Restaurants want a robot waiter that carries food from the kitchen to the table and back while staff stay with the guests. It should be a friendly upright figure with a face and arms, and seem to carry the food itself. Staff load it and key in a table. It drives there along a floor strip, speaks, waits, and drives on round the loop, always forwards.

We are a specialist maker selling through dealers. They lay the strip, install the robot and service it on site with hand tools, including battery changes by one person. The food carrier must come off for washing. Guests and children will touch the robot, lean on it and step in front of it, so it must notice them, stop, and have a stop button in reach. It works indoors and is wiped with wet cloths.

It is a middle-priced product. We have a general workshop for metal, plastics, wood and finishing, and suppliers of castings, mouldings, laminates, electronics and drives.

| Need | Target or limit |
|---|---|
| Yearly volume | 150 |
| Load | 5 kg in service, 15 kg at most |
| Cruising speed | 0.3 m/s |
| Shift on one charge | 5 h, half of it driving |
| On-board supply | 24 V, 90 W under way |
| Width, length, height | at most 760, 1,050, 1,200 mm |
| Carrier's rim above floor | 550 to 750 mm |
| Mass, empty | at most 60 kg |
| Floor | level, dry, wavy by up to 5 mm, no thresholds |
| Emergency stop, 15 kg aboard | within 100 mm from cruising speed |
| Hand on the carrier's edge, standing on level floor | 100 N at any load without tipping |
| Kitchen's loose dish | 345 x 240 x 50 mm |
| Guide strip | magnetic, 50 x 1.2 mm |

**Design reasoning**

**Tipping forward comes first**

The food must hang out in front, where a seated guest can reach it. A stock catering pan of 560 by 350 mm has an opening of about 514 by 304 mm, so the kitchen's loose dish lies inside it, 14 mm below the rim. With arms of a believable length, the pan's middle lies 460 mm ahead of the drive axle and its rim 635 mm.

If the robot stood on two drive wheels and rear casters, 15 kg would pull with 147 N x 0.46 m = 68 N m about the axle. The robot's own weight lies almost over that axle and could not hold it. So I need front casters, as far ahead as they can still swivel inside the skirt. They touch the floor 248 mm ahead of the axle, and the load's lever shrinks to 212 mm, or 31 N m.

About those contact points I estimate 119 N m from the robot's weight without ballast. The sprung drive wheels take 2 x 86 N x 0.248 m = 43 N m away, and the load 31. That leaves 45 N m. An emergency stop with 15 kg aboard needs about 29, so the rear casters stay down.

A hand on the rim needs more. It presses 387 mm ahead of those points, so the 45 N m hold about 115 N. If both drive wheels stand on 5 mm crests, that falls to about 93 N, or 82 N with the dish slid to the front. So 5 kg of steel ballast, sawn from 60 by 50 mm bar, hang under the chassis' rear edge, between the casters and 204 mm behind the axle. They bring 5 x 9.81 x 0.452 = 22 N m, or 22/0.387 = 57 N at the rim, which makes 139 N of the 82.

This also settles the battery. Two sealed lead blocks of 5.7 kg stand low, 127 mm behind the axle. A 4 kg lithium pack there would cost 7.4 kg x 9.81 x 0.375 m = 27 N m. On the crests the hand's limit would fall by 27/0.387 = 70 N, to 69. Making up the 27 with more steel at the chassis' rear edge would take 27 / (9.81 x 0.452 m) = 6 kg, and little mass would be saved. The lead blocks give 24 V x 20 Ah = 480 Wh, or about 410 when drained in five hours. Driving half of a 5 h shift at 90 W takes 225 Wh, and the rest is for standing time and ageing.

**Keeping two wheels on the floor**

Four casters hold the frame level, so drive wheels fixed to it would lose grip in any hollow. Each gearmotor therefore hangs on a 6 mm steel swing arm, pivoted 172 mm ahead of the axle and 34 mm above the floor. Driving or braking then changes the wheel's load by only 34/172 = 0.2 N per newton. A spring of 1.9 N/mm, compressed by 22 mm, presses with 42 N. With its lever and the drive's weight, that makes 86 N at the wheel. Rubber buffers end the travel at 8 mm each way. In a 5 mm hollow about 68 N remains.

Loaded, the robot weighs 65 kg. Accelerating at 0.5 m/s2 takes 33 N and rolling about 20 N, so each 150 mm wheel needs 53/2 x 0.075 = 2.0 N m. A 60 W motor with a 50:1 worm gives 0.19 x 50 x 0.6 = 5.7 N m. At 3,000 rpm the wheel turns at 60 rpm, or 0.47 m/s, and cruising takes 38 rpm. If half the loaded robot rests on one wheel, 319 N acts 20 mm outside the start of the shaft's keyway. On the 132 mm3 of section modulus left there, that is 48 MPa. The outer 6002 bearing then sees about 835 N, well inside its static rating of 2.85 kN.

**A skeleton inside a costume**

A load-bearing shell would need thick laminate and precise joints. I put the load into metal and let the shells hang on it. A 4 mm laser-cut steel chassis carries casters, drives, batteries and ballast. Hexagon pillars and two 3 mm aluminium decks stand on it, then a welded mast of 25 mm square tube with the shoulder beam.

Driven shoulders would need motors that hold the load all day, and the task asks for no arm movement. The arms are fixed: a bent steel tube, 25 by 2.5 mm, bolted to the beam by a flange with four M8 screws and a dowel. In the worst case 15 kg is in the pan and one arm takes the whole 100 N of a guest's hand. That gives about 105 N m at the shoulder. With a section modulus of 906 mm3 the tube sees 116 MPa, half the yield of S235. Thin aluminium boxes cover the tubes, and printed resin mittens cover their ends. The pan's screws reach through the hands into threaded plugs in the tubes.

At 150 a year, injection tools for a body this size can't be paid back. The skirt is an open bell, so it is vacuum formed from ABS. Body and head close in at both ends and would not come off a forming tool in one piece, so they are rotomoulded in PA6 and routed. PA6 swells in room air by up to 0.8 percent. The body hangs from the neck and grows downwards: 614 mm x 0.008 = 4.9 mm, into a 5 mm gap above the skirt's ledge. At the neck the farthest screw hole moves 1.4 mm, so these holes are 7 mm for M4 screws. That leaves 0.1 mm, and ten degrees of warmth add 0.4 to the length, so the gap must grow to 7 mm and the holes to 8. The visor is formed red acrylic, with two LED eye panels behind it.

Brackets, covers, trays and panels are laser-cut and bent sheet, which needs no tools of its own. Turned pieces are left for pins, bushes, bosses, plugs, caps and flanges. Casters, gearmotors, wheels, pans, sensors and switchgear are bought.

**Meeting people**

A sonar low on the body's front leans 30 degrees down, and should see a shoe until it is 40 mm from the hem. Range sensors under the pan's front corners watch ahead and to the sides. They are backed by two switching edges, one round the pan's front and one on the chassis, 3 mm behind the skirt's wall. Either edge, or the red stop button on the back, drops the drive relay without the controller.

The motors are then thrown on 15 ohm resistors. Geared 50:1, the armatures count as 89 kg beside the loaded robot's 65, so the ballast lengthens the stop by only 3 percent. I estimate at most 1.06 m/s2, which needs 69 N. Braking takes the wheels' load from 172 to about 158 N, so that is a friction of 0.44. Dry tiles give that; wet ones may not.

**Leads, assembly and service**

Breaker, relay and two of the three fuses sit on a rail on the top deck, with the main board just behind the rear panel's opening so that its plugs can be reached. The motor leads have loops for the suspension. The arms' leads run through shoulder, cover and hand, and part at 6.5 mm plugs that pass every bush.

Assembly goes upwards: chassis, casters, drives slid in from the side, springs, sills, ballast, battery tray, decks, skirt, mast, body, arms, head. The batteries follow through the rear hatch, and the pan comes last. Each battery lifts 160 mm by its strap and clears the opening's lower edge by 5 mm, with about 60 mm above it for the hand. With a sill unscrewed, a wheel comes off from below. The pan comes off with two plugs and four screws.

**Check against the brief**

- Load: the arm tubes carry 15 kg by calculation. The mast's 4 mm feet, which bend between uprights and pillars, are to be tested with a hand on the rim as well. One that takes the 105 N m alone may see 200 MPa of S235's 235, so they must be worked out closely or go to 6 mm.
- Speed: met, 0.3 m/s at 38 rpm.
- Shift: about 410 Wh against 225 Wh for driving; standing draw to be tested.
- Supply: 24 V, met; the 90 W is to be measured.
- Size: met, 690 by 945 by 1,072 mm over hands, edge trim and skirt.
- Rim height: met, 656 mm.
- Mass: at least 50 kg by estimate, 5 of them ballast, to be weighed.
- Wavy floor: met, 8 mm of wheel travel against 5.
- Emergency stop: about 72 mm by estimate, to be tested with the ballast in. From the full 0.47 m/s it is about 134 mm.
- Stopping for people who step in front: missed for a foot put down, or a child at the pan's edge, within the stopping distance.
- Hand on the edge: not yet sure. At the front rim's middle I estimate about 172 N with 15 kg in the pan's middle, 161 N if the loose dish has slid to the front, 227 N with 5 kg; to be tested. On 5 mm crests it is 150 N, or 139 N with the dish at the front. On a corner it tips over one front and one rear caster, at 45.6/0.295 = 155 N on level floor, or 32.5/0.295 = 110 N with the dish slid there. The centre of mass must be measured, and ballast added if that falls short.
- Dish: met.
- Stop button: on the back, 682 mm up; out of reach from the front, where a second is needed.
- Wet cloths: the pan's electrics are IP67; the open slots in crown and hatch need baffles.
- Strip: the sensor hangs 25 mm above the floor; to be tested.
- Volume: the processes suit 150 a year. Cost: not costed; to be done before release.

The weak spots follow from the overhang. An adult leaning in earnest will tip the robot. More ballast won't hold the adult: even 15 kg of it, all that the 60 kg limit allows, would stand 115 + 3 x 57 = 286 N on level floor, and an adult can lean harder. So a label on the pan's front rim warns guests not to lean on it. That leaves the hazard open: I must ask the buyer whether the pan should give way, and work out a push on the body. A 100 N hand on a corner of the full pan loads the two front casters with about 500 N, and on a wavy floor nearly all of that can fall on one. A 40 kg caster would be overloaded by a quarter, so all four are rated for 60 kg, and I will test that standing. From rest, a 2 mm edge needs about 133 N to climb, and the tyres give some 95 N at a friction of 0.5, hence no thresholds. The worms' drag is the only parking brake, so ramps are out. A foot put down within the stopping distance will be touched before the robot stands. The edge behind the skirt yields a few millimetres and the stop takes 72, so the hem needs a soft nose through which the edge still trips. Its depth has to come from a test of the force on a foot, and beyond 40 mm the sonar must look down less steeply to see past it. The pan's edge, 4 mm deep and level with a small child's face, needs one too.

The model below doesn't have the soft noses or the other changes yet, and I won't release it until they are in.

design.py (build123d, millimetres) builds the pieces and their assembly, and ends with product, the parts list, where each made piece names the folder of its shop programs. Its other words: bodies: what moves as one, the first standing still; joins: how the copies of a body hold; joints: a tree, each at 0 in the pose drawn; stops: copies that meet at the end of a range; couples: gears, screws, belts and cables; rolls: how it runs on the floor; springs: their two ends; cables: drawn only; order: each copy with the way it comes from, and how far; show: about six seconds of the product at work; along: threaded on before the wire is fixed; in_place: wound, tied or threaded where it sits; carries: the load of its use; yearly: how many are made in a year; spec: the ratings, loads, sizes and flows of such a product; drives: what moves each axis; tools: tool points with their payload. Part 1 of 4:

FILE: design.py
"""Restaurant waiter robot. It drives toward -y along a magnetic floor strip; +x is its left hand."""

import functools
import math

from build123d import *


SIDES = (1, -1)  # left, right
CLEAR = {3: 3.4, 4: 4.5, 5: 5.5, 6: 6.6, 8: 9}  # clearance drills
CLINCH = {3: 4.2, 4: 5.4, 5: 6.4, 6: 8.7}  # holes for self-clinching nuts
EDGE_BREAK = 0.3  # chamfer on the cut edges of sheet that a hand meets
UP, DOWN, FRONT, BACK = (0, 0, 1), (0, 0, -1), (0, -1, 0), (0, 1, 0)
ON_BASE = (Align.CENTER, Align.CENTER, Align.MIN)
HANGING = (Align.CENTER, Align.CENTER, Align.MAX)

# ---- Skirt: an oval bell with a heel at each rear corner
HEM_Z, WAIST_Z, SKIRT_WALL = 12, 195, 3
HEM_RADII = (335, 334, 326, 309, 289, 274, 271, 297, 330, 340, 328, 312, 306)  # every 15 degrees from front to back
WAIST_RADII = (252, 252, 247, 238, 229, 223, 221, 232, 250, 264, 266, 258, 252)
SKIRT_ROWS = ((HEM_Z, 1), (60, 0.94), (105, 0.8), (145, 0.57), (175, 0.29), (WAIST_Z, 0))  # height, share of the flare
SPIGOT_H, SPIGOT_PLAY, SPIGOT_DRAFT, SPIGOT_ROUND = 22, 4, 4, 6  # the skirt's neck, inside the body's foot
SKIRT_TOP, SEAL_ZS, SEAL_T = WAIST_Z + SPIGOT_H, (WAIST_Z + 7, WAIST_Z + 16), 7
SKIRT_OPENING = (176, 206, 197)  # half width, front, back
SKIRT_SCREW_OVAL, SKIRT_SCREW_ANGLES = (185, 215, 206), (-68, -40, 60)

# ---- Body: an oval barrel, a shoulder cone and a step under the collar
BODY_WALL, SLOPE, COLLAR_Z = 4, 10, 814
RISE = math.tan(math.radians(SLOPE))
FULLNESS = (2.1, 2.6)  # of the front and the back half; 2 is an ellipse
BODY_FOOT, BODY_BELLY, BODY_CREASE = (218, 248, 246), (222, 254, 258), (218, 230, 236)  # half width, front, back
BODY_CONE, BODY_STEP = (197, 204, 214), (169, 171, 185)
BELLY_Z, CREASE_Z, CONE_Z, STEP_Z, BODY_ROUND = 465, 735, 770, 797, 7
WAIST_GAP, FOOT_TRIM, NECK_HOLE_D = 5, 14, 127  # room for the hanging body to grow; what is trimmed off its foot
BODY_Z = WAIST_Z + WAIST_GAP
BODY_SWELL, BODY_TOP_HOLE = 0.008, 7  # PA6 grows by this share in room air; its holes for the collar's screws leave it room
BACK_Y = 238  # flat seat of the rear panels
SPIGOT_BACK_Y = BACK_Y - 1  # the skirt's neck keeps back from it, so that the foam isn't crushed there
PANEL_T, PANEL_LAP, PANEL_SCREW_EDGE = 2, (8, 18), (14, 8)  # at the sides, and at top and bottom
PANEL_SIZE, PANEL_Z, HATCH_SIZE, HATCH_Z = (188, 172), 576, (188, 270), 351
SCREEN_BEZEL, SCREEN_BODY, SCREEN_HOLES = (136, 88), (114, 70), (127, 79)  # 4.3 inch
SCREEN_Z, SWITCH_X, SWITCH_Z, VENT_X, SLOT_W, SLOT_PITCH = 598, 52, 530, 50, 4, 7
SPEAKER_FRAME, SPEAKER_HOLES, SPEAKER_CONE, SPEAKER_DZ = 53, 42, 44, 50
PILOT_HOLE = 22.3  # IEC 60947-5-1 panel hole
INSERT_D, VISOR_INSERT_D = 5, 4  # holes for M4 and M3 heat-set inserts
STOP_Z, START_HOLE, START_LEAN, START_SINK = 682, 12.2, 45, 2.5
SONAR_Y, SONAR_Z, SONAR_PITCH, SONAR_D = -BODY_FOOT[1] - 4, 283, 22, 11
SONAR_DIP = 30  # both heads look down at the floor before the hem
WALL_CLIPS, CLIP_BASE, CLIP_EYE = (-60, -35, -10, 15), 16, (4.2, 4)  # angles from +x; bore and height of a clip's eye

# ---- Collar and head
COLLAR_OVAL, COLLAR_T, COLLAR_SCREW_OVAL = (177, 181, 196), 4, (155, 156, 170)
NECK_D, NECK_T = 160, 8
HEAD_R, HEAD_POLE, HEAD_NOD, HEAD_WALL = 150, 136, 18, 3
HEAD_CENTRE = (0, 10, 106)  # above the middle of its flat base
GAZE = 27  # the face looks up by this angle from the collar's plane
VISOR_T, VISOR_GAP, VISOR_SCREW_X = 2.1, 0.2, 127  # formed from 2.5 sheet
VISOR_TIP, VISOR_BROW, VISOR_CHIN = 139, ((0, 71), (92, 47)), ((0, -76), (92, -51))
WINDOW_TIP, WINDOW_BROW, WINDOW_CHIN, WINDOW_R = 120, ((0, 63), (84, 42)), ((0, -68), (84, -46)), 16
CROWN_LEAN, CROWN_SLOTS, CROWN_RADII = 23, 8, (12, 30)  # a rosette of vent slots behind the crown
HEAD_SCREWS, HEAD_CABLE_Y, HEAD_CABLE_D = (76, 72), -36, 16
EYE_X, EYE_Y, EYE_FACE, LED_PITCH = 48, -3, 54, 7.62
EYE_BOARD, EYE_HOLES = (64, 76), (54, 67)
EYE_SOCKETS = {"in": (0, -33), "out": (0, 33)}
EYE_PLATE_SCREWS, BRACKET_T, BRACKET_FRONT, BRACKET_POST_W = (-21, -35), 2, -57, 56
BOARD_T, BOARD_R, BOARD_HOLE, STANDOFF_L, STANDOFF_D = 1.6, 2, 3.2, 10, 4.2
EYE_PLATE_Z = EYE_FACE - BOARD_T - STANDOFF_L

# ---- Arms
SHOULDER_Z, ARM_X, WRIST_Z, ARM_DROOP = 668, 305, 633, 16
ARM_W, ARM_T, ARM_BEND, ARM_HOLE = 74, 1.5, 2, 3.8
ARM_TOP = ((-278, 664), (-262, 672), (-122, 680), (50, 732))  # y, z: lip, wrist end, elbow, shoulder
ARM_HEEL, ARM_HEEL_R, ARM_SHOULDER_R = (70, 622), 50, 14
ARM_BOTTOM = ((-122, 592), (-262, 594), (-278, 602))
LID_TABS_TOP, LID_TABS_BOTTOM, TAB_W, TAB_L, TAB_SCREW = (-62, -142, -225), (-72, -200), 22, 16, 10  # the uppermost tab is moved clear of the stub's weld
LID_INSET = ARM_T + 0.3  # the lid lies inside the band
CUFF_H, CUFF_L, CUFF_SCREW_Y, CUFF_SCREW_PITCH = 56, 30, -257, 30
STUB_D, WRIST_D, SLEEVE_WALL, HAND_Y = 90, 56, 2, -345
STUB_RING_D, STUB_RING_WALL, STUB_RING_L = 94, 1.8, 8
STUB_PLATE_T, WIRE_WAY, ARM_BUSH, CUFF_WAY = 3, 10, (8, 10), (-15, 14)  # hole, bore and length of the bushes, which pass the lead's plugs
HAND_WAY_D, HAND_WAY = 9, ((-15, 14, 12), (-37, -190, 8))  # a straight duct from the wrist to the fingertip
LEAD_PLUG_D, LEAD_PLUG_L, PLUG_CLIP_H = 6.5, 22, 5  # M5 round connector, IEC 61076-2-105
ARM_PLUG_AT, PAN_PLUG_AT = (-110, 658), (268, -576)  # where the lead parts: y, z on the arm's lid, and x, y under the pan's rim
TUBE_D, TUBE_WALL, TUBE_BEND, TUBE_END_Y = 25, 2.5, 50, -482
FLANGE_X, FLANGE_D, FLANGE_T, FLANGE_SQUARE = 190, 85, 10, 50
FLANGE_HUB, FLANGE_PILOT, FLANGE_SOCKET, DOWEL_R = (32, 10), (16, 7), 14, 32
SOCKET_D, PILOT_PLAY, FLANGE_VENT, DOWEL_D, DOWEL_PRESS, DOWEL_SLIP = TUBE_D + 0.2, 0.05, 10, 6, 5.98, 6.05
STUB_X, TUBE_X = FLANGE_X, FLANGE_X + FLANGE_T + FLANGE_HUB[1] - FLANGE_SOCKET
STUB_L, SHOULDER_HOLE = ARM_X - ARM_W / 2 - STUB_X, STUB_D + 5
HAND_ROWS = (  # y, inner, outer, bottom, top, widest line, fullness of the back of the hand
    (0, -28, 28, -28, 28, 0, 2), (-16, -38, 29, -30, 32, 8, 2.6), (-48, -53, 35, -33, 35, 20, 3.4),
    (-88, -58, 39, -33, 35, 25, 3.6), (-126, -58, 37, -29, 35, 26, 3.6), (-156, -56, 23, -18, 35, 26, 3.4),
    (-175, -52, 2, 0, 34, 26, 3), (-185, -46, -24, 17, 33, 26, 2.6))
HAND_WALL, HAND_SPIGOT, HAND_SCREW_Y, PAN_SCREW_YS = 2, 14, -338, (-400, -465)
PLUG_D, PLUG_L, CROSS_HOLE = TUBE_D - 2 * TUBE_WALL - 0.3, 160, 6.6
THUMB_HOLLOW, THUMB_RIDGE = ((-3, -116, 61), 31, 66), ((-11, -104, 24), 14, 52)  # centre, radius, half length

# ---- Pans
PAN_SIZE, PAN_Y, PAN_Z, PAN_DEPTH, PAN_RIM, PAN_T, PAN_LIP = (560, 350), -460, 656, 65, 23, 0.8, 6
DISH_SIZE, DISH_Y, DISH_DEPTH, DISH_RIM, DISH_T = (345, 240), -468, 50, 12, 0.6
PAN_CORNER, PAN_BLEND = 14, 3
TRIM_FROM_Y, TRIM_T, TRIM_LAP, TRIM_NOSE = -534, 2, 4, 4
WARNING_SIZE, WARNING_T, WARNING_Y = (160, 12), 0.3, -623  # on the flat of the pan's front rim
CORNER_SENSOR, CORNER_AT, CORNER_SCREW = (34, 28, 11), (265, -623), (6, -2)  # a black box under each front corner, screwed through the rim
CORNER_BOSS, CORNER_FRONT, CORNER_FIELD = (20, 14), 22, 60  # three windows, each with a field of 60 degrees

# ---- Chassis and running gear
CHASSIS_Z, CHASSIS_T = 70, 4
CHASSIS_TOP = CHASSIS_Z + CHASSIS_T
SILL_X, SILL_W, SILL_H, SILL_T, SILL_L, SILL_SCREW_X, SILL_SCREW_YS = 240, 24, 30, 3, 250, 225, (93, 115)
CHASSIS_HALF = ((SILL_X, -HEM_RADII[0]), (SILL_X, SILL_L / 2), (208, 208), (120, 238))  # its front is cut back to follow the skirt
CHASSIS_WINDOWS = ((0, 127, 120, 44), (0, 199, 120, 36), (0, -245, 40, 80), (140, -232, 50, 50), (56, -106, 52, 52))  # x, y, width, length
BUMPER_FLARE, BUMPER_FROM_Y = 0.9, -136  # the skirt's share of its flare at the chassis; where the bumper strip ends
BUMPER_GAP, BUMPER_NOSE, BUMPER_LAP, BUMPER_T = 3, 6, 4, 2
WHEEL_D, WHEEL_W, TRACK, HUB_X, SHAFT_D, KEY_W, KEY_L = 150, 40, 380, 165, 12, 4, 28
AXLE_Z = WHEEL_D / 2
GEAR_X, GEAR_W, GEAR_SPIGOT, GEAR_SCREWS, WORM_Y, GEAR_RATIO = 120, 64, 40, 38, -30, 50
MOTOR_D, MOTOR_Z, MOTOR_L, ENCODER_L, GEAR_THREAD = 62, 44, 108, 18, 12
SWING_X, SWING_T, SWING, SHAFT_WAY = GEAR_X + GEAR_W / 2, 6, 2.7, 17
PIVOT_Y, PIVOT_Z, PIVOT_X, PIN_D = -172, 34, 130, 12
BOSS_D, BOSS_L, BUSH_D, BUSH_L, BUSH_FLANGE = 24, 56, 16, 14, (22, 2)
PIVOT_END_PLAY = 0.8  # more than the bent clevis, the boss and both bushes scatter together
CLEVIS_GAP, CLEVIS_T, CLEVIS_L, CLEVIS_HOLES = BOSS_L + 2 * BUSH_FLANGE[1] + PIVOT_END_PLAY, 3, 54, (26, 36)
PIN_HEAD, PIN_GROOVE, PIN_TIP, PIN_PLAY, BUSH_PRESS, WASHER_T = (18, 3), (9, 1.15), 2.5, 0.09, 0.04, 3
SWING_OUTLINE = ((PIVOT_Y - 18, PIVOT_Z + 18), (PIVOT_Y - 18, PIVOT_Z - 18), (-60, 20), (-26, 44), (30, 44), (48, 88), (80, 88), (80, 102), (40, 102), (28, 114), (-30, 114), (-60, 57))
SEAT_Z, SEAT_W, SEAT_BEND, SPRING_X, SPRING_Y = 120, 36, 8, 127, 62
SPRING_D, SPRING_WIRE, SPRING_L, SPRING_FREE, SPRING_COILS = 30, 2.5, 70, 92, 10
BUFFER_D, BUFFER_L, CAP_FLANGE, ROD_L, NUT_H = 18, 22, (32, 4), 150, 6.8
LOWER_BUFFER_Z = CHASSIS_TOP + NUT_H
BUFFER_GAP = SEAT_Z - SWING_T - LOWER_BUFFER_Z - BUFFER_L
CAP_L, CAP_NOSE, CAP_THREAD = SPRING_L - BUFFER_GAP - BUFFER_L, SPRING_D - 2 * SPRING_WIRE - 3, 10
GUARD_W, GUARD_T, GUARD_PROFILE, GUARD_SCREW_Y = 44, 1.5, ((114, 0), (90, 0), (90, 50), (48, 93)), 104
FRONT_CASTER_R, FRONT_CASTER_ANGLE, REAR_CASTER = 276, 14, (170, 170)  # the front pair stands as far ahead as it can swivel inside the hem
CASTER_D, CASTER_TRAIL, CASTER_HOLES, CASTER_PLATE_T = 50, 20, 46, 2.5
TRACK_SENSOR, TRACK_Y, TRACK_Z, TRACK_SCREW_PITCH, HANGER_SCREW_Y, HANGER_T = (180, 17, 26), -182, 25, 44, -164, 2
TRACK_LEAD_Z, HANGER_NOTCH = TRACK_Z + 8, (12, 20)
READER_Y, READER_SCREW_PITCH, CHASSIS_GROMMET = -50, 92, (0, -120)
BATTERY, BATTERY_Y, BATTERY_GAP, BATTERY_PLAY = (77, 181, 167), 127, 8, 1.5  # 12 V 20 Ah block; the tie rods stand between the two
BATTERY_POLES, POLE_POST, POLE_HOLE_H, LUG_T, LUG_L = (23.5, 78), (12, 8, 14), 8, 1, 18  # the poles' threads face the hatch
BATTERY_X, PACK_W = (BATTERY[0] + BATTERY_GAP) / 2, 2 * BATTERY[0] + BATTERY_GAP
BATTERY_WAY, BATTERY_LIFT = (PACK_W + 8, BATTERY[1] + 6), 160  # kept free above the blocks, which lift out through the hatch
TRAY_T, TRAY_LIP, TRAY_EAR, TRAY_SCREW_X, STRAP_PITCH = 2, 40, 20, 94, 76
STRAP_L, STRAP_W, STRAP_T, TIE_ROD_L, TIE_NUT_H = 140, 24, 5, 210, 5.2
PAD_STOCK, PAD_T = 3, 2.7  # as cut, and as squeezed by a strap
TRAY_TOP = CHASSIS_TOP + TRAY_T
BATTERY_Z = TRAY_TOP + PAD_STOCK
POLE_Y, POLE_Z, STRAP_Z = BATTERY_Y + BATTERY_POLES[1] + POLE_POST[1] / 2, BATTERY_Z + BATTERY[2] + POLE_HOLE_H, BATTERY_Z + BATTERY[2] + PAD_T
STAY_T, STAY_W, STAY_REACH, STAY_SCREW, STAY_SCREW_PITCH = 2.5, 28, 13, 28, 14
BALLAST, BALLAST_Y, BALLAST_HOLES, BALLAST_THREAD = (212, 60, 50), 204, (176, 40), 14  # 5 kg, between the rear casters and behind the tie rods

# ---- Decks and mast
PILLARS = tuple((s * 112, y) for y in (-135, 125) for s in SIDES)
PILLAR_AF, LONG_PILLAR, SHORT_PILLAR, PILLAR_THREAD = 22, 200, 190, 20
DECK_SIZE, DECK_Y, DECK_R, DECK_T = (290, 310), -5, 65, 3
MIDDLE_Z = CHASSIS_TOP + LONG_PILLAR
TOP_Z = MIDDLE_Z + DECK_T + SHORT_PILLAR
GROMMET_HOLE, GROMMET_BORE = 30, 24
MIDDLE_GROMMETS, TOP_GROMMETS = ((0, -76), (62, -76), (-62, -76)), ((0, 16), (48, 16), (-48, 16), (45, -112), (-45, -112))
DRIVER_BOARD, DRIVER_HOLES, DRIVER_X, DRIVER_Y = (96, 72), (88, 64), 52, -20
DRIVER_SOCKETS = {"supply": (-20, 29), "motor": (24, 29), "control": (0, -31)}
MAIN_BOARD, MAIN_HOLES, MAIN_PROP, MAIN_Y = (150, 104), (142, 96), 37, 92  # just behind the control panel
MAIN_SOCKETS = {  # x, y on the board, JST series
    "right encoder": (-56, -46, "XH"), "right driver": (-36, -46, "XH"), "track": (-9, -46, "PH"),
    "tag": (9, -46, "XH"), "left driver": (36, -46, "XH"), "left encoder": (56, -46, "XH"),
    "12 V": (-59, 46, "XH"), "5 V": (-49, 46, "PH"), "relay": (-36, 46, "VH"), "charger": (-22, 46, "XH"), "stop": (-10, 46, "VH"),
    "start": (2, 46, "XH"), "screen": (17, 46, "PH"), "eyes": (36, 46, "XH"), "sonar": (55, 46, "XH"),
    "right corner": (-16, -24, "XH"), "left corner": (62, 10, "XH"), "voice": (44, -22, "PH"), "bumper": (14, -24, "XH")}
CONVERTER_X, CONVERTER_Y, CONVERTER_HOLES = 50, -122, 74
RAIL_Y, RAIL_L, RAIL_H, RAIL_SCREW_PITCH = -45, 180, 7.5, 100  # top-hat rail 35 x 7.5, EN 60715
DIN_W, BLOCK_W, END_STOP_W, DIN_TERMINAL, DIN_SHOULDER = 18, 49, 10, 31, 40
ROW_W = 6 * DIN_W + BLOCK_W
FUSE_X, DIODE_X, CHARGE_FUSE_X, BREAKER_X, RELAY_X = (k * DIN_W - ROW_W / 2 for k in (0.5, 1.5, 2.5, 3.5, 5))
BLOCK_X = (ROW_W - BLOCK_W) / 2
DECK_CLIP_X, DECK_CLIP_YS = 90, (125, -30)  # hold the battery leads under the top deck
FLOOR_CLIP_XS, FLOOR_CLIP_Y = (130, 78), -172  # hold the bumper strip's lead on the chassis
VOICE_AT, VOICE_HOLES = (112, 68), 52
PACK_FUSE, PACK_FUSE_AT, PACK_FUSE_HOLES = (42, 24, 20), (-112, 68), 52
MAST_TUBE, MAST_WALL, MAST_Y, FOOT_T, FOOT_W = 25, 2, 70, 4, 40
MAST_X, MAST_Z, TIE_ZS, LOOM_D = PILLARS[0][0], TOP_Z + DECK_T + FOOT_T, (600, 620), 4
UPRIGHT_L, SIDE_RAIL_L = SHOULDER_Z - 1.5 * MAST_TUBE - MAST_Z, 2 * MAST_Y + MAST_TUBE + 10
SHOULDER_PLATE_T, NECK_PLATE_T, NECK_PLATE_OVAL, NECK_SPOKE, VENT_D = 8, 3, (162, 163, 177), 32, 6
BEAM_L = 2 * (FLANGE_X - STUB_PLATE_T - SHOULDER_PLATE_T)
NECK_POST_L = COLLAR_Z - (BODY_WALL + NECK_PLATE_T) / math.cos(math.radians(SLOPE)) - SHOULDER_Z - MAST_TUBE / 2

COLLAR = Location((0, 0, COLLAR_Z), (SLOPE, 0, 0))
HEAD = COLLAR * Pos(0, 0, COLLAR_T + NECK_T)
FACE = Location(HEAD_CENTRE, (90 - GAZE, 0, 0))  # in the head: z is the line of sight
CROWN = Location(HEAD_CENTRE, (-CROWN_LEAN, 0, 0))  # in the head: z points at the vent slots
POLE = Vector(0, 0, 1).rotate(Axis.X, HEAD_NOD + GAZE - 90)  # of the head's ball, in the frame of the face
SONAR_SIGHT = Vector(FRONT).rotate(Axis.X, SONAR_DIP)
START_SEAT = Plane((0, BODY_CONE[2], CONE_Z + RISE * BODY_CONE[2]), (1, 0, 0),
                   (0, math.sin(math.radians(START_LEAN)), math.cos(math.radians(START_LEAN)))).offset(-START_SINK)


# ---------------------------------------------------------------- shared outlines

def at(x, y, z, way=UP):
    """A place whose z axis points the given way."""
    return Plane((x, y, z), x_dir=(0, 1, 0) if abs(way[0]) > 0.99 else (1, 0, 0) if way[0] == 0 else None, z_dir=way).location


def grid(size, x=0, y=0):
    return [(x + a * size[0] / 2, y + b * size[1] / 2) for a in SIDES for b in SIDES]


def oval_point(oval, degrees, inset=0):
    """The point of an oval (half width, front, back) at that angle from +x."""
    c, s = math.cos(math.radians(degrees)), math.sin(math.radians(degrees))
    n, length = (FULLNESS[1], oval[2]) if s > 0 else (FULLNESS[0], oval[1])
    r = (abs(c / (oval[0] - inset)) ** n + abs(s / (length - inset)) ** n) ** (-1 / n)
    return r * c, r * s


def ring(points):
    return Wire([Edge.make_spline([Vector(p) for p in points], periodic=True, parameters=list(range(len(points) + 1)))])


def hoop(oval, z=0, rise=0, inset=0):
    """An oval at height z, in a plane that rises toward the back."""
    return ring([(x, y, z + rise * y) for x, y in (oval_point(oval, a, inset) for a in range(90, 450, 15))])


def beside(points, distance):
    """An open polyline moved to its left."""
    points = [Vector(p) for p in points]
    lefts = [Vector(-d.Y, d.X).normalized() for d in (b - a for a, b in zip(points, points[1:]))]
    pairs = zip([lefts[0], *lefts], [*lefts, lefts[-1]])
    return [p + (a + b) * (distance / (1 + a.dot(b))) for p, (a, b) in zip(points, pairs)]


def rounded(points, radii):
    """A closed outline with a radius at each corner."""
    with BuildSketch() as outline:
        with BuildLine():
            Polyline(*points, close=True)
        make_face()
        for point, radius in zip(points, radii):
            if radius:
                fillet(outline.vertices().sort_by_distance(Vector(point))[0], radius)
    face = outline.face()
    return face if face.normal_at().Z > 0 else -face


def strip(points, thickness, radius):
    """The section of a bent strip: one face runs through the points, the other lies to their left."""
    first, second = [Vector(p) for p in points], beside(points, thickness)
    radii = radius if isinstance(radius, tuple) else (radius,) * (len(points) - 2)
    lefts = [(b - a).cross(c - b).Z > 0 for a, b, c in zip(first, first[1:], first[2:])]
    near = [0, *(r + thickness * left for r, left in zip(radii, lefts)), 0]
    far = [0, *(r + thickness * (not left) for r, left in zip(radii, lefts)), 0]
    return rounded(first + second[::-1], near + far[::-1])


def spheroid(radius, pole):
    """A ball of that radius, flattened or drawn out along z."""
    with BuildPart() as ball:
        with BuildSketch(Plane.YZ):
            Ellipse(radius, pole)
            Rectangle(4 * radius, 4 * pole, align=(Align.MAX, Align.CENTER), mode=Mode.SUBTRACT)
        revolve(axis=Axis.Z)
    return ball.part


def turned(*profile):
    """A round piece from its (diameter, z) corners."""
    with BuildPart() as piece:
        with BuildSketch(Plane.XZ):
            with BuildLine():
                Polyline(*[(d / 2, z) for d, z in profile], close=True)
            make_face()
        revolve(axis=Axis.Z)
    return piece.part


def sleeve(outside, bore, length):
    return turned((bore, 0), (outside, 0), (outside, length), (bore, length))


def mirrored(part):
    with BuildPart() as other:
        add(part.mirror(Plane.YZ))
    return other.part


def plate_screws(size, z=0):
    return grid([v - 2 * edge for v, edge in zip(size, PANEL_SCREW_EDGE)], 0, z)


SKIRT_SCREWS = [(s * x, y) for x, y in (oval_point(SKIRT_SCREW_OVAL, a) for a in SKIRT_SCREW_ANGLES) for s in SIDES]
STAYS = [Location((x, y, 0), math.degrees(math.atan2(y, x))) for x, y in SKIRT_SCREWS]
STAY_SCREWS = [tuple((stay * Pos(STAY_SCREW, s * STAY_SCREW_PITCH / 2)).position)[:2] for stay in STAYS for s in SIDES]
COLLAR_SCREWS = [oval_point(COLLAR_SCREW_OVAL, a) for a in range(0, 360, 45)]
PANEL_SCREWS, HATCH_SCREWS = plate_screws(PANEL_SIZE, PANEL_Z), plate_screws(HATCH_SIZE, HATCH_Z)
SPEAKER_SCREWS = grid((SPEAKER_HOLES, SPEAKER_HOLES), 0, SPEAKER_DZ)
CASTER_PLATES = [Rot(0, 0, s * FRONT_CASTER_ANGLE) * Pos(0, -FRONT_CASTER_R) for s in SIDES] + [Pos(s * REAR_CASTER[0], REAR_CASTER[1]) for s in SIDES]
CASTERS = [tuple(plate.position)[:2] for plate in CASTER_PLATES]
CASTER_SCREWS = [tuple((plate * Pos(*p)).position)[:2] for plate in CASTER_PLATES for p in grid((CASTER_HOLES, CASTER_HOLES))]
CLEVIS_SCREWS = [p for s in SIDES for p in grid(CLEVIS_HOLES, s * PIVOT_X, PIVOT_Y)]
GUARD_SCREWS = grid((TRACK, 2 * GUARD_SCREW_Y))
TIE_RODS, TRAY_SCREWS = [(0, BATTERY_Y - s * STRAP_PITCH / 2) for s in SIDES], grid((2 * TRAY_SCREW_X, STRAP_PITCH), 0, BATTERY_Y)
SILL_SCREWS = [p for y in SILL_SCREW_YS for p in grid((2 * SILL_SCREW_X, 2 * y))]
BALLAST_SCREWS = grid(BALLAST_HOLES, 0, BALLAST_Y)
POLE_XS = [s * (BATTERY_X + k * BATTERY_POLES[0]) for k in SIDES for s in SIDES]  # outer, then inner
HANGER_SCREWS = [(s * TRACK_SCREW_PITCH / 2, HANGER_SCREW_Y) for s in SIDES]
READER_SCREWS = [(s * READER_SCREW_PITCH / 2, READER_Y) for s in SIDES]
DRIVER_POSTS = [p for s in SIDES for p in grid(DRIVER_HOLES, s * DRIVER_X, DRIVER_Y)]
MAIN_MOUNTS = grid(MAIN_HOLES) + [(0, s * MAIN_PROP) for s in SIDES]
MAIN_POSTS = [(x, y + MAIN_Y) for x, y in MAIN_MOUNTS]
EYE_POSTS = [p for s in SIDES for p in grid(EYE_HOLES, s * EYE_X, EYE_Y)]
CONVERTER_SCREWS = [(s * CONVERTER_X + k * CONVERTER_HOLES / 2, CONVERTER_Y) for s in SIDES for k in SIDES]
RAIL_SCREWS = [(s * RAIL_SCREW_PITCH / 2, RAIL_Y) for s in SIDES]
VOICE_SCREWS = [(VOICE_AT[0], VOICE_AT[1] + s * VOICE_HOLES / 2) for s in SIDES]
FUSE_SCREWS = [(PACK_FUSE_AT[0], PACK_FUSE_AT[1] + s * PACK_FUSE_HOLES / 2) for s in SIDES]
CORNER_SCREWS = [(s * (CORNER_AT[0] - CORNER_SCREW[0]), CORNER_AT[1] + CORNER_SCREW[1]) for s in SIDES]


# ---------------------------------------------------------------- shells

@functools.cache
def bell(wall=0, below=0):
    """The skirt's outside, or with a wall its inside, carried on below the hem."""
    rows = [(HEM_Z - 30, 1.03), *SKIRT_ROWS]

    def point(row, k):
        (z, share), i = rows[row], min(k % 24, -k % 24)
        r, turn = WAIST_RADII[i] + (HEM_RADII[i] - WAIST_RADII[i]) * share, math.radians(15 * k - 90)
        return Vector(r * math.cos(turn), r * math.sin(turn), z)

    def inside(row, k):
        up = point(min(row + 1, len(rows) - 1), k) - point(max(row - 1, 0), k)
        normal = (point(row, k + 1) - point(row, k - 1)).cross(up).normalized()
        level = Vector(normal.X, normal.Y)
        if row < len(rows) - 1:
            return point(row, k) - normal * wall if row else point(row, k) - level.normalized() * wall
        return point(row, k) - Vector(0, 0, wall) - level * (wall * (1 - normal.Z) / level.length ** 2)

    with BuildPart() as whole:
        add(Solid.make_loft([ring([inside(row, k) for k in range(12, 36)]) for row in range(len(rows))]))
        split(bisect_by=Plane.XY.offset(HEM_Z - below))
    return whole.part


def spigot_hoop(z, inset=0):
    """The outline of the skirt's neck at height z. It follows the inside of the body's foot, with play and draft."""
    inset += BODY_WALL + SPIGOT_PLAY + (z - WAIST_Z) * math.tan(math.radians(SPIGOT_DRAFT))
    return ring([(x, min(y, SPIGOT_BACK_Y - inset), z) for x, y in (oval_point(BODY_FOOT, a, inset) for a in range(90, 450, 15))])


@functools.cache
def necked_bell(wall=0, below=0):
    """The bell with the neck over which the body's foot hangs."""
    r = SPIGOT_ROUND - wall
    brim = [spigot_hoop(SKIRT_TOP - SPIGOT_ROUND + r * math.sin(a), SPIGOT_ROUND - r * math.cos(a)) for a in map(math.radians, (0, 30, 60, 90))]
    with BuildPart() as whole:
        add(bell(wall, below))
        fillet(whole.edges().sort_by(Axis.Z)[-1], r)
        for hoops in ([spigot_hoop(WAIST_Z - 10, wall), brim[0]], brim):
            add(Solid.make_loft(hoops))
    return whole.part


def skirt_opening():
    """Passes over the decks, and lets the batteries out upward."""
    with BuildSketch() as opening:
        add(Face(hoop(SKIRT_OPENING)))
        with Locations((0, BATTERY_Y)):
            RectangleRounded(*BATTERY_WAY, 6)
    return opening.face()


def make_skirt():
    with BuildPart() as skirt:
        add(necked_bell())
        add(necked_bell(SKIRT_WALL, 10), mode=Mode.SUBTRACT)
        with BuildSketch(Plane.XY.offset(SKIRT_TOP)):
            add(skirt_opening())
            with Locations(SKIRT_SCREWS):
                Circle(CLEAR[5] / 2)
        extrude(amount=SKIRT_WALL + 1, both=True, mode=Mode.SUBTRACT)
    return skirt.part


def make_waist_seal():
    """Foam tape round the skirt's neck, drawn unsqueezed. It centres the body's foot and lets it slide."""
    low, high = SEAL_ZS
    with BuildPart() as seal:
        add(Solid.make_loft([spigot_hoop(z, -SEAL_T) for z in SEAL_ZS]))
        add(Solid.make_loft([spigot_hoop(low - 1), spigot_hoop(high + 1)]), mode=Mode.SUBTRACT)
    return seal.part


@functools.cache
def trunk(wall=0):
    """The body's outside as moulded, or with a wall its inside."""
    r, level = BODY_ROUND - wall, 1 / math.cos(math.radians(SLOPE))
    quarter = [(math.sin(a), math.cos(a)) for a in map(math.radians, (0, 30, 60, 90))]
    foot = [hoop(BODY_FOOT, BODY_Z - FOOT_TRIM + BODY_ROUND - r * c, 0, BODY_ROUND - r * s) for s, c in quarter]
    brim = [hoop(BODY_STEP, COLLAR_Z - (BODY_ROUND - r * s) * level, RISE, BODY_ROUND - r * c) for s, c in quarter]
    crease, step = hoop(BODY_CREASE, CREASE_Z - 0.3 * wall, RISE, wall), hoop(BODY_STEP, STEP_Z - 0.45 * wall, RISE * (1 + max(wall, 0) / BODY_STEP[1]), wall)
    belly, cone = hoop(BODY_BELLY, BELLY_Z, RISE / 2, wall), hoop(BODY_CONE, CONE_Z - 0.67 * wall, RISE, 0.74 * wall)
    with BuildPart() as whole:
        for hoops in (foot, [foot[-1], belly, crease], [crease, cone, step], [step, brim[0]], brim):
            add(Solid.make_loft(hoops))
        split(bisect_by=Plane.XZ.offset(wall - BACK_Y))
        with Locations(START_SEAT.offset(-wall)):  # flat seat of the start button
            Box(140, 64, 10, align=ON_BASE, mode=Mode.SUBTRACT)
    return whole.part


def panel_opening(size, z):
    with BuildSketch() as opening:
        with Locations((0, z)):
            RectangleRounded(size[0] - 2 * PANEL_LAP[0], size[1] - 2 * PANEL_LAP[1], 10)
    return opening.face()


def make_body():
    """Hangs from the neck plate. Foot and holes are cut to size from its top, so the moulding's own length doesn't count."""
    with BuildPart() as body:
        add(trunk())
        add(trunk(BODY_WALL), mode=Mode.SUBTRACT)
        split(bisect_by=Plane.XY.offset(BODY_Z))
        with BuildSketch(Plane(COLLAR)):
            Circle(NECK_HOLE_D / 2)
            with Locations(COLLAR_SCREWS):
                Circle(BODY_TOP_HOLE / 2)
        extrude(amount=BODY_WALL + 1, both=True, mode=Mode.SUBTRACT)
        with Locations(at(0, 0, SHOULDER_Z, (1, 0, 0))):
            Cylinder(SHOULDER_HOLE / 2, 2 * ARM_X, mode=Mode.SUBTRACT)
        with BuildSketch(Plane.XZ.offset(-BACK_Y)):
            add([panel_opening(PANEL_SIZE, PANEL_Z), panel_opening(HATCH_SIZE, HATCH_Z)])
            with Locations(PANEL_SCREWS + HATCH_SCREWS):
                Circle(INSERT_D / 2)
            with Locations((0, STOP_Z)):
                Circle(PILOT_HOLE / 2)
        extrude(amount=10, both=True, mode=Mode.SUBTRACT)
        with Locations(START_SEAT):
            Cylinder(START_HOLE / 2, 20, mode=Mode.SUBTRACT)
        with Locations(*[at(0, SONAR_Y, SONAR_Z + s * SONAR_PITCH / 2, tuple(SONAR_SIGHT)) for s in SIDES]):
            Cylinder(SONAR_D / 2, 30, mode=Mode.SUBTRACT)
    return body.part


def neck_holes():
    """Four screws and the cable way, in line through collar, neck ring and head."""
    with BuildSketch() as holes:
        with Locations(grid(HEAD_SCREWS)):
            Circle(CLEAR[4] / 2)
        with Locations((0, HEAD_CABLE_Y)):
            Circle(HEAD_CABLE_D / 2)
    return holes.sketch


def make_collar():
    with BuildPart() as collar:
        with BuildSketch():
            add(Face(hoop(COLLAR_OVAL)))
            add(neck_holes(), mode=Mode.SUBTRACT)
            with Locations(COLLAR_SCREWS):
                Circle(CLEAR[4] / 2, mode=Mode.SUBTRACT)
        extrude(amount=COLLAR_T)
    return collar.part


def make_neck_ring():
    with BuildPart() as neck:
        with BuildSketch():
            Circle(NECK_D / 2)
            add(neck_holes(), mode=Mode.SUBTRACT)
        extrude(amount=NECK_T)
    return neck.part


def lens(tip, brow, chin, radius):
    """The almond outline of the visor or of its window."""
    with BuildSketch() as almond:
        with BuildLine():
            for middle, (x, y) in (brow, chin):
                arc = ThreePointArc((-x, y), middle, (x, y))
                TangentArc((x, y), (tip, 0), tangent=arc % 1)
                TangentArc((-x, y), (-tip, 0), tangent=-(arc % 0))
        make_face()
        fillet(almond.vertices().filter_by(lambda v: abs(v.X) > tip - 1), radius)
    face = almond.face()
    return face if face.normal_at().Z > 0 else -face


def window_outline():
    return lens(WINDOW_TIP, WINDOW_BROW, WINDOW_CHIN, WINDOW_R)


def visor_outline():
    return lens(VISOR_TIP, VISOR_BROW, VISOR_CHIN, 3)


def ball(grow):
    """The head's ball, grown all round, in the frame of the face."""
    return spheroid(HEAD_R + grow, HEAD_POLE + grow).moved(Rot(HEAD_NOD + GAZE - 90, 0, 0))


def ball_height(x, y, grow):
    """How far the grown ball stands toward the viewer at x, y of the face."""
    a, c = HEAD_R + grow, HEAD_POLE + grow
    k = 1 / c ** 2 - 1 / a ** 2
    p, q, r = 1 / a ** 2 + k * POLE.Z ** 2, k * y * POLE.Y * POLE.Z, (x * x + y * y) / a ** 2 + k * (y * POLE.Y) ** 2 - 1
    return (math.sqrt(q * q - p * r) - q) / p


def visor_screw_place(side, grow):
    """Where a corner screw stands on the grown ball, in the frame of the face."""
    point = Vector(side * VISOR_SCREW_X, 0, ball_height(VISOR_SCREW_X, 0, 0))
    normal = (point / HEAD_R ** 2 + POLE * (point.dot(POLE) * (1 / HEAD_POLE ** 2 - 1 / HEAD_R ** 2))).normalized()
    return Plane(point + normal * grow, z_dir=normal).location


@functools.cache
def skull(wall=0):
    with BuildPart() as whole:
        add(ball(-wall).moved(FACE))
        split(bisect_by=Plane.XY.offset(wall))
    return whole.part


def crown_slots():
    with BuildSketch() as slots:
        with PolarLocations(sum(CROWN_RADII) / 2, CROWN_SLOTS):
            SlotCenterToCenter(CROWN_RADII[1] - CROWN_RADII[0], SLOT_W)
    return slots.sketch


def make_head():
    with BuildPart() as head:
        add(skull())
        add(skull(HEAD_WALL), mode=Mode.SUBTRACT)
        extrude(window_outline().moved(FACE), amount=2 * HEAD_R, mode=Mode.SUBTRACT)
        extrude(crown_slots().moved(CROWN), amount=2 * HEAD_R, mode=Mode.SUBTRACT)
        extrude(neck_holes(), amount=2 * HEAD_WALL, both=True, mode=Mode.SUBTRACT)
        with Locations(*[FACE * visor_screw_place(s, 0) for s in SIDES]):
            Cylinder(VISOR_INSERT_D / 2, 4 * HEAD_WALL, mode=Mode.SUBTRACT)
    return head.part


def make_visor():
    with BuildPart() as visor:
        add(ball(VISOR_GAP + VISOR_T))
        add(ball(VISOR_GAP), mode=Mode.SUBTRACT)
        extrude(visor_outline(), amount=2 * HEAD_R, mode=Mode.INTERSECT)
        with Locations(*[visor_screw_place(s, 0) for s in SIDES]):
            Cylinder(CLEAR[3] / 2, 4 * VISOR_T, mode=Mode.SUBTRACT)
    return visor.part


def rear_plate(size):
    """Its screws stand in short slots that point away from its middle, so that the body can swell under it."""
    with BuildSketch() as plate:
        RectangleRounded(*size, 10)
        for place in map(Vector, plate_screws(size)):
            SlotCenterPoint(place * (1 + BODY_SWELL / 2), place, CLEAR[4], mode=Mode.SUBTRACT)
    return plate.sketch


def make_control_panel():
    with BuildPart() as panel:
        with BuildSketch():
            add(rear_plate(PANEL_SIZE))
            with Locations((0, SCREEN_Z - PANEL_Z)):
                RectangleRounded(SCREEN_BODY[0] + 1, SCREEN_BODY[1] + 1, 2, mode=Mode.SUBTRACT)
                with Locations(grid(SCREEN_HOLES)):
                    Circle(CLINCH[3] / 2, mode=Mode.SUBTRACT)
            with Locations([(s * SWITCH_X, SWITCH_Z - PANEL_Z) for s in SIDES]):
                Circle(PILOT_HOLE / 2, mode=Mode.SUBTRACT)
        extrude(amount=PANEL_T)
    return panel.part


def make_service_hatch():
    with BuildPart() as hatch:
        with BuildSketch():
            add(rear_plate(HATCH_SIZE))
            for y in (SLOT_PITCH * (row - 2.5) for row in range(6)):
                with Locations((0, SPEAKER_DZ + y)):  # the speaker's grille
                    SlotOverall(round(math.sqrt(SPEAKER_CONE ** 2 - 4 * y ** 2)), SLOT_W, mode=Mode.SUBTRACT)
                with Locations([(s * VENT_X, SPEAKER_DZ + y) for s in SIDES]):  # battery vents
                    SlotOverall(30, SLOT_W, mode=Mode.SUBTRACT)
            with Locations(SPEAKER_SCREWS):
                Circle(CLEAR[3] / 2, mode=Mode.SUBTRACT)
        extrude(amount=PANEL_T)
    return hatch.part


# ---------------------------------------------------------------- inside the head

def make_head_bracket():
    """A foot that clamps the head's base, and a leaning post for the eye plate, which stands between the eyes' plugs."""
    top = (FACE * Pos(0, EYE_PLATE_SCREWS[0] + 7, EYE_PLATE_Z)).position
    knee = top.Z - (top.Y - BRACKET_FRONT) / math.tan(math.radians(GAZE))
    section = strip([(top.Y, top.Z), (BRACKET_FRONT, knee), (BRACKET_FRONT, HEAD_WALL), (0, HEAD_WALL)], BRACKET_T, BRACKET_T)
    with BuildPart() as bracket:
        extrude(Plane.YZ * section, amount=BRACKET_POST_W / 2, both=True)
        with BuildSketch(Plane.XY.offset(HEAD_WALL)):
            RectangleRounded(HEAD_SCREWS[0] + 16, HEAD_SCREWS[1] + 20, 4)
        extrude(amount=BRACKET_T)
        with BuildSketch(Plane.XY.offset(HEAD_WALL)):
            with Locations((0, HEAD_CABLE_Y)):
                Circle(HEAD_CABLE_D / 2)
            with Locations(grid(HEAD_SCREWS)):
                Circle(CLINCH[4] / 2)
        extrude(amount=BRACKET_T, mode=Mode.SUBTRACT)
        with Locations(*[FACE * Pos(0, y, EYE_PLATE_Z) for y in EYE_PLATE_SCREWS]):
            Cylinder(CLINCH[4] / 2, 3 * BRACKET_T, mode=Mode.SUBTRACT)
    return bracket.part


def make_eye_plate():
    with BuildPart() as plate:
        with BuildSketch():
            with Locations((0, EYE_Y)):
                RectangleRounded(2 * EYE_X + EYE_HOLES[0] + 13, EYE_HOLES[1] + 13, 6)
            with Locations([(s * EYE_X, EYE_Y + k * (EYE_HOLES[1] / 2 + 4)) for s in SIDES for k in SIDES]):
                RectangleRounded(24, 26, 3, mode=Mode.SUBTRACT)  # room for the plugs
            with Locations(EYE_POSTS):
                Circle(STANDOFF_D / 2, mode=Mode.SUBTRACT)
            with Locations([(0, y) for y in EYE_PLATE_SCREWS]):
                Circle(CLEAR[4] / 2, mode=Mode.SUBTRACT)
        extrude(amount=BRACKET_T)
    return plate.part


def bare_board(size, holes):
    with BuildPart() as board:
        with BuildSketch():
            RectangleRounded(*size, BOARD_R)
            with Locations(holes):
                Circle(BOARD_HOLE / 2, mode=Mode.SUBTRACT)
        extrude(amount=BOARD_T)
    return board.part


def make_eye_board():
    return bare_board(EYE_BOARD, grid(EYE_HOLES))


def make_driver_board():
    return bare_board(DRIVER_BOARD, grid(DRIVER_HOLES))


def make_main_board():
    return bare_board(MAIN_BOARD, MAIN_MOUNTS)


# ---------------------------------------------------------------- arms: each is drawn about its shoulder axis

ARM_OUTLINE = [(y, z - SHOULDER_Z) for y, z in (*ARM_BOTTOM[::-1], ARM_HEEL, *ARM_TOP[::-1])]
ARM_RADII = (ARM_BEND, ARM_BEND, ARM_HEEL_R, ARM_SHOULDER_R, ARM_BEND, ARM_BEND)
CUFF_Y, WRIST_DZ = ARM_TOP[0][0], WRIST_Z - SHOULDER_Z
CUFF_SCREWS = [(CUFF_SCREW_Y, WRIST_DZ + s * CUFF_SCREW_PITCH / 2) for s in SIDES]


def band_place(y, top):
    """A place on the outside of the left band, at the lid's face; z points out of the band."""
    line = ARM_OUTLINE[4:] if top else ARM_OUTLINE[:4]
    a, b = next((Vector(0, *a), Vector(0, *b)) for a, b in zip(line, line[1:]) if min(a[0], b[0]) <= y <= max(a[0], b[0]))
    way = (b - a).normalized()
    return Plane(a + way * ((y - a.Y) / way.Y) - Vector(ARM_W / 2, 0, 0), (1, 0, 0), (0, way.Z, -way.Y))


LID_TABS = [band_place(y, True) for y in LID_TABS_TOP] + [band_place(y, False) for y in LID_TABS_BOTTOM]


def arm_side(inset):
    """The outline of a flat side of the arm, with the two screws of the cuff."""
    radii = [max(r + ARM_T - inset, 1) for r in ARM_RADII]
    with BuildSketch() as side:
        add(rounded(beside(ARM_OUTLINE, inset), [0, *radii, 0]))
        with Locations(CUFF_SCREWS):
            Circle(ARM_HOLE / 2, mode=Mode.SUBTRACT)
    return side.sketch


def make_left_arm_band():
    with BuildPart() as band:
        extrude(Plane.YZ.offset(-ARM_W / 2) * strip(ARM_OUTLINE, ARM_T, ARM_RADII), amount=ARM_W - ARM_T)
        with Locations(*[tab.location * Pos(TAB_SCREW, 0, 0) for tab in LID_TABS]):
            Cylinder(ARM_HOLE / 2, 4 * ARM_T, mode=Mode.SUBTRACT)
    return band.part


def make_right_arm_band():
    return mirrored(make_left_arm_band())


def make_arm_plate():
    with BuildPart() as plate:
        extrude(Plane.YZ * arm_side(0), amount=ARM_T / 2, both=True)
    return plate.part


def make_left_arm_lid():
    root = ARM_T + ARM_BEND + ARM_T + 1
    with BuildPart() as lid:
        extrude(Plane.YZ.offset(-ARM_W / 2) * arm_side(LID_INSET), amount=ARM_T)
        with Locations(at(-ARM_W / 2, 0, 0, (1, 0, 0))):
            Cylinder(STUB_D / 2 - SLEEVE_WALL, 4 * ARM_T, mode=Mode.SUBTRACT)
        for tab in LID_TABS:
            with Locations(tab):
                Box(4 * ARM_T, TAB_W + 4, 2 * root, mode=Mode.SUBTRACT)  # bend reliefs
            section = strip([(TAB_L, -ARM_T), (0, -ARM_T), (0, -root)], ARM_T, ARM_BEND)
            extrude(Plane(tab.location * Rot(90, 0, 0)) * section, amount=TAB_W / 2, both=True)
            with Locations(tab.location * Pos(TAB_SCREW, 0, -ARM_T)):
                Cylinder(CLINCH[3] / 2, 4 * ARM_T, mode=Mode.SUBTRACT)
    return lid.part


def make_right_arm_lid():
    return mirrored(make_left_arm_lid())


def make_cuff():
    """Closes the forearm and carries the wrist sleeve."""
    half = ARM_W / 2 - ARM_T
    with BuildPart() as cuff:
        extrude(strip([(-half, CUFF_L), (-half, 0), (half, 0), (half, CUFF_L)], ARM_T, ARM_BEND), amount=CUFF_H / 2, both=True)
        with Locations(at(0, 0, 0, FRONT)):
            Cylinder(TUBE_D / 2 + 1, 4 * ARM_T, mode=Mode.SUBTRACT)
            with Locations([(s * CUFF_WAY[0], CUFF_WAY[1]) for s in SIDES]):
                Cylinder(WIRE_WAY / 2, 4 * ARM_T, mode=Mode.SUBTRACT)
        with Locations(*[at(0, y - CUFF_Y, z - WRIST_DZ, (1, 0, 0)) for y, z in CUFF_SCREWS]):
            Cylinder(CLINCH[3] / 2, ARM_W, mode=Mode.SUBTRACT)
    return cuff.part


def make_shoulder_stub():
    return sleeve(STUB_D, STUB_D - 2 * SLEEVE_WALL, STUB_L)


def make_stub_ring():
    return sleeve(STUB_RING_D, STUB_RING_D - 2 * STUB_RING_WALL, STUB_RING_L)


def make_stub_plate():
    """Closes the stub's inner end. The four shoulder bolts clamp it under the flange, and so hold the arm's cover."""
    with BuildPart() as plate:
        with BuildSketch():
            Circle(STUB_D / 2)
            for points, d in (([(0, 0)], FLANGE_PILOT[0] + 1), (grid((FLANGE_SQUARE, FLANGE_SQUARE)), CLEAR[8]), ([(s * DOWEL_R, 0) for s in SIDES], WIRE_WAY + 2)):
                add(drilled(points, d), mode=Mode.SUBTRACT)
        extrude(amount=STUB_PLATE_T)
    return plate.part


def make_wrist():
    with BuildPart() as wrist:
        add(sleeve(WRIST_D, WRIST_D - 2 * SLEEVE_WALL, CUFF_Y - HAND_Y))
        with Locations(at(0, -WRIST_D / 2, CUFF_Y - HAND_SCREW_Y, FRONT)):
            Cylinder(CLEAR[5] / 2, 4 * SLEEVE_WALL, mode=Mode.SUBTRACT)
    return wrist.part


UPPER_ARM = (SHOULDER_Z - WRIST_Z) / math.sin(math.radians(ARM_DROOP))
ELBOW_Y = -UPPER_ARM * math.cos(math.radians(ARM_DROOP))


def make_left_arm_tube():
    with BuildPart() as tube:
        with BuildLine() as path:
            FilletPolyline((TUBE_X - ARM_X, 0, 0), (0, 0, 0), (0, ELBOW_Y, WRIST_DZ), (0, TUBE_END_Y, WRIST_DZ), radius=TUBE_BEND)
        with BuildSketch(Plane.YZ.offset(TUBE_X - ARM_X)):
            Circle(TUBE_D / 2)
            Circle(TUBE_D / 2 - TUBE_WALL, mode=Mode.SUBTRACT)
        sweep(path=path.wire())
        with Locations(at(0, HAND_SCREW_Y, WRIST_DZ), *[at(0, y, WRIST_DZ, (1, 0, 0)) for y in PAN_SCREW_YS]):
            Cylinder(CROSS_HOLE / 2, 2 * TUBE_D, mode=Mode.SUBTRACT)
    return tube.part


def make_hand_plug():
    """Fills the tube's end, and gives the screws of the hand and the pan their thread."""
    with BuildPart() as plug:
        add(rod(PLUG_D, 0, PLUG_L))
        with Locations(at(0, 0, HAND_SCREW_Y - TUBE_END_Y, BACK), *[at(0, 0, y - TUBE_END_Y, (1, 0, 0)) for y in PAN_SCREW_YS]):
            Cylinder(5 / 2, 2 * TUBE_D, mode=Mode.SUBTRACT)
    return plug.part


def make_right_arm_tube():
    return mirrored(make_left_arm_tube())


def flange_place(side, x):
    """On the shoulder axis, z outward and x along the upper arm."""
    droop = math.radians(ARM_DROOP)
    return Plane((side * x, 0, SHOULDER_Z), (0, -math.cos(droop), -math.sin(droop)), (side, 0, 0)).location

def make_arm_flange():
    (hub, hub_l), (pilot, pilot_l), socket = FLANGE_HUB, FLANGE_PILOT, SOCKET_D
    top, pilot = FLANGE_T + hub_l, pilot - PILOT_PLAY
    with BuildPart() as flange:
        add(turned((FLANGE_VENT, -pilot_l), (pilot - 1, -pilot_l), (pilot, 0.5 - pilot_l), (pilot, 0), (FLANGE_D - 2, 0), (FLANGE_D, 1),
                   (FLANGE_D, FLANGE_T - 0.5), (FLANGE_D - 1, FLANGE_T), (hub, FLANGE_T), (hub, top - 0.5), (hub - 1, top),
                   (socket + 1, top), (socket, top - 0.5), (socket, top - FLANGE_SOCKET), (FLANGE_VENT, top - FLANGE_SOCKET)))
        with Locations(grid((FLANGE_SQUARE, FLANGE_SQUARE))):
            Cylinder(CLEAR[8] / 2, FLANGE_T, align=ON_BASE, mode=Mode.SUBTRACT)
        with Locations((DOWEL_R, 0)):
            Cylinder(DOWEL_PRESS / 2, FLANGE_T, align=ON_BASE, mode=Mode.SUBTRACT)
        with Locations((-DOWEL_R, 0)):
            Cylinder(WIRE_WAY / 2, FLANGE_T, align=ON_BASE, mode=Mode.SUBTRACT)
    return flange.part


def mitten(wall=0):
    """The hand's outside, or with a wall its room."""
    hoops = []
    for y, x0, x1, z0, z1, mid, n in HAND_ROWS[:-2] if wall else HAND_ROWS:
        points, side = [], wall * (1.4 if y < -140 else 1.1)
        for k in range(20):
            c, s = math.cos(math.radians(18 * k + 180)), math.sin(math.radians(18 * k + 180))
            power, high = (2 / n, z1 - mid - wall) if s > 0 else (1, mid - z0 - side)
            points.append(((x0 + x1) / 2 + ((x1 - x0) / 2 - side) * math.copysign(abs(c) ** power, c), y - wall * (y == 0),
                           mid + high * math.copysign(abs(s) ** power, s)))
        hoops.append(ring(points))
    return Solid.make_loft(hoops)


def pan_room(grow):
    """What the pan's wall and rim take out of a left hand."""
    wall, edge, top = PAN_SIZE[0] / 2 - PAN_RIM - ARM_X + grow, PAN_SIZE[0] / 2 + 1 - ARM_X + grow, PAN_Z - WRIST_Z + 0.5 + grow
    low, thumb = PAN_Z - WRIST_Z - PAN_LIP - grow, wall + 8
    section = [(wall, -60), (wall, low), (edge, low), (edge, top), (thumb, top), (thumb, 60), (-90, 60), (-90, -60)]
    return Solid.extrude(Plane.XZ.offset(-30) * rounded(section, [0] * 8), (0, -240, 0))


def make_left_hand():
    """A mitten with the thumb on top; the pan's rim rests in its slot."""
    (hollow, hollow_r, hollow_l), (ridge, ridge_r, ridge_l) = THUMB_HOLLOW, THUMB_RIDGE
    reach, screws = HAND_Y - TUBE_END_Y + 1, [at(0, y - HAND_Y, 0, (-1, 0, 0)) for y in PAN_SCREW_YS]
    way = Vector(HAND_WAY[1]) - Vector(HAND_WAY[0])
    duct = Plane(HAND_WAY[0], z_dir=way).offset(-2)
    with BuildPart() as room:
        add(mitten(HAND_WALL))
        add(pan_room(HAND_WALL), mode=Mode.SUBTRACT)
        add(spheroid(hollow_r + HAND_WALL, hollow_l + HAND_WALL).moved(Location(hollow, (90, 0, 0))), mode=Mode.SUBTRACT)
        with Locations(at(0, 0, 0, FRONT)):
            Cylinder(TUBE_D / 2 + HAND_WALL, reach, align=ON_BASE, mode=Mode.SUBTRACT)
        with Locations(*screws):
            Cylinder(6, 60, align=ON_BASE, mode=Mode.SUBTRACT)
        with Locations(duct):
            Cylinder(HAND_WAY_D / 2 + HAND_WALL, way.length, align=ON_BASE, mode=Mode.SUBTRACT)
    with BuildPart() as hand:
        add(mitten())
        add(spheroid(hollow_r, hollow_l).moved(Location(hollow, (90, 0, 0))), mode=Mode.SUBTRACT)
        add(spheroid(ridge_r, ridge_l).moved(Location(ridge, (90, 0, 0))))
        add(pan_room(0), mode=Mode.SUBTRACT)
        spigot = WRIST_D - 2 * SLEEVE_WALL - 0.6
        add(turned((0, 0), (spigot, 0), (spigot, HAND_SPIGOT - 1), (spigot - 2, HAND_SPIGOT), (0, HAND_SPIGOT)).moved(at(0, 0, 0, BACK)))
        add(room.part, mode=Mode.SUBTRACT)
        with Locations(at(0, HAND_SPIGOT, 0, FRONT)):
            Cylinder((TUBE_D + 0.4) / 2, reach + HAND_SPIGOT + 1, align=ON_BASE, mode=Mode.SUBTRACT)
            with PolarLocations(19.5, 2, 45):
                Cylinder(3, HAND_SPIGOT + 8, align=ON_BASE, mode=Mode.SUBTRACT)  # drains
        with Locations(duct):
            Cylinder(HAND_WAY_D / 2, way.length + 4, align=ON_BASE, mode=Mode.SUBTRACT)
        with Locations(*screws):
            Cylinder(CLEAR[5] / 2, 60, align=ON_BASE, mode=Mode.SUBTRACT)
        with Locations((0, HAND_SCREW_Y - HAND_Y, 0)):
            Cylinder(CLEAR[5] / 2, WRIST_D, mode=Mode.SUBTRACT)
    return hand.part


def make_right_hand():
    return mirrored(make_left_hand())


# ---------------------------------------------------------------- pans (bought)

def catering_pan(size, depth, rim, t, lip, corner, bowl_corner, floor_r):
    """A drawn pan with its rim at z = 0 and a turned-down edge."""
    with BuildPart() as pan:
        for grow, mode in ((0, Mode.ADD), (-t, Mode.SUBTRACT)):
            with BuildPart(mode=Mode.PRIVATE) as bowl:
                with BuildSketch():
                    RectangleRounded(size[0] - 2 * (rim - grow), size[1] - 2 * (rim - grow), bowl_corner + grow)
                extrude(amount=-depth - grow)
                fillet(bowl.edges().group_by(Axis.Z)[0], floor_r + grow)
            if mode == Mode.ADD:
                with BuildSketch():
                    RectangleRounded(*size, corner)
                extrude(amount=-lip)
                with BuildSketch(Plane.XY.offset(-t)):
                    RectangleRounded(size[0] - 2 * t, size[1] - 2 * t, corner - t)
                extrude(amount=-lip, mode=Mode.SUBTRACT)
            add(bowl.part, mode=mode)
        for z, radius in ((-t, PAN_BLEND), (0, PAN_BLEND + t)):
            flange = pan.faces().filter_by(Plane.XY).filter_by_position(Axis.Z, z - t / 2, z + t / 2)[0]
            fillet(flange.inner_wires()[0].edges(), radius)
    return pan.part


def make_pan():
    """Bought with its six holes punched to the drawing. With two plugs and four screws undone it draws out of the hands to be washed,
    sensors and trim on it. The food travels in the loose inner pan or on a tray."""
    with BuildPart() as pan:
        add(catering_pan(PAN_SIZE, PAN_DEPTH, PAN_RIM, PAN_T, PAN_LIP, PAN_CORNER, 48, 22))
        with Locations(*[at(0, y - PAN_Y, WRIST_Z - PAN_Z, (1, 0, 0)) for y in PAN_SCREW_YS]):
            Cylinder(CROSS_HOLE / 2, PAN_SIZE[0], mode=Mode.SUBTRACT)
        extrude(drilled([(x, y - PAN_Y) for x, y in CORNER_SCREWS], CLEAR[3]), amount=-PAN_T, mode=Mode.SUBTRACT)
    return pan.part


def make_inner_pan():
    return catering_pan(DISH_SIZE, DISH_DEPTH, DISH_RIM, DISH_T, 3, 42, 31, 20)


def make_warning_label():
    with BuildPart() as label:
        with BuildSketch():
            RectangleRounded(*WARNING_SIZE, 2)
        extrude(amount=WARNING_T)
    return label.part


def make_edge_trim():
    """A switching edge round the pan's front: a rubber channel with two contact strips in its nose."""
    w, d = PAN_SIZE
    with BuildPart() as trim:
        with BuildSketch(Plane.XY.offset(TRIM_T)):
            RectangleRounded(w + 2 * TRIM_NOSE, d + 2 * TRIM_NOSE, PAN_CORNER + TRIM_NOSE)
            RectangleRounded(w - 2 * TRIM_LAP, d - 2 * TRIM_LAP, PAN_CORNER - TRIM_LAP, mode=Mode.SUBTRACT)
        extrude(amount=-PAN_LIP - 2 * TRIM_T)
        with BuildSketch():
            RectangleRounded(w, d, PAN_CORNER)
        extrude(amount=-PAN_LIP, mode=Mode.SUBTRACT)
        split(bisect_by=Plane.XZ.offset(PAN_Y - TRIM_FROM_Y))
    return trim.part


# ---------------------------------------------------------------- chassis

def drilled(points, d):
    """A pattern of round holes."""
    with BuildSketch() as holes:
        with Locations(points):
            Circle(d / 2)
    return holes.sketch


def within_skirt(inset):
    """The room inside the skirt at the height of the chassis, less that inset."""
    radii = [waist + (hem - waist) * BUMPER_FLARE - SKIRT_WALL - inset for waist, hem in zip(WAIST_RADII, HEM_RADII)]
    return Face(ring([Vector(0, -radii[abs(k)]).rotate(Axis.Z, 15 * k) for k in range(-12, 12)]))
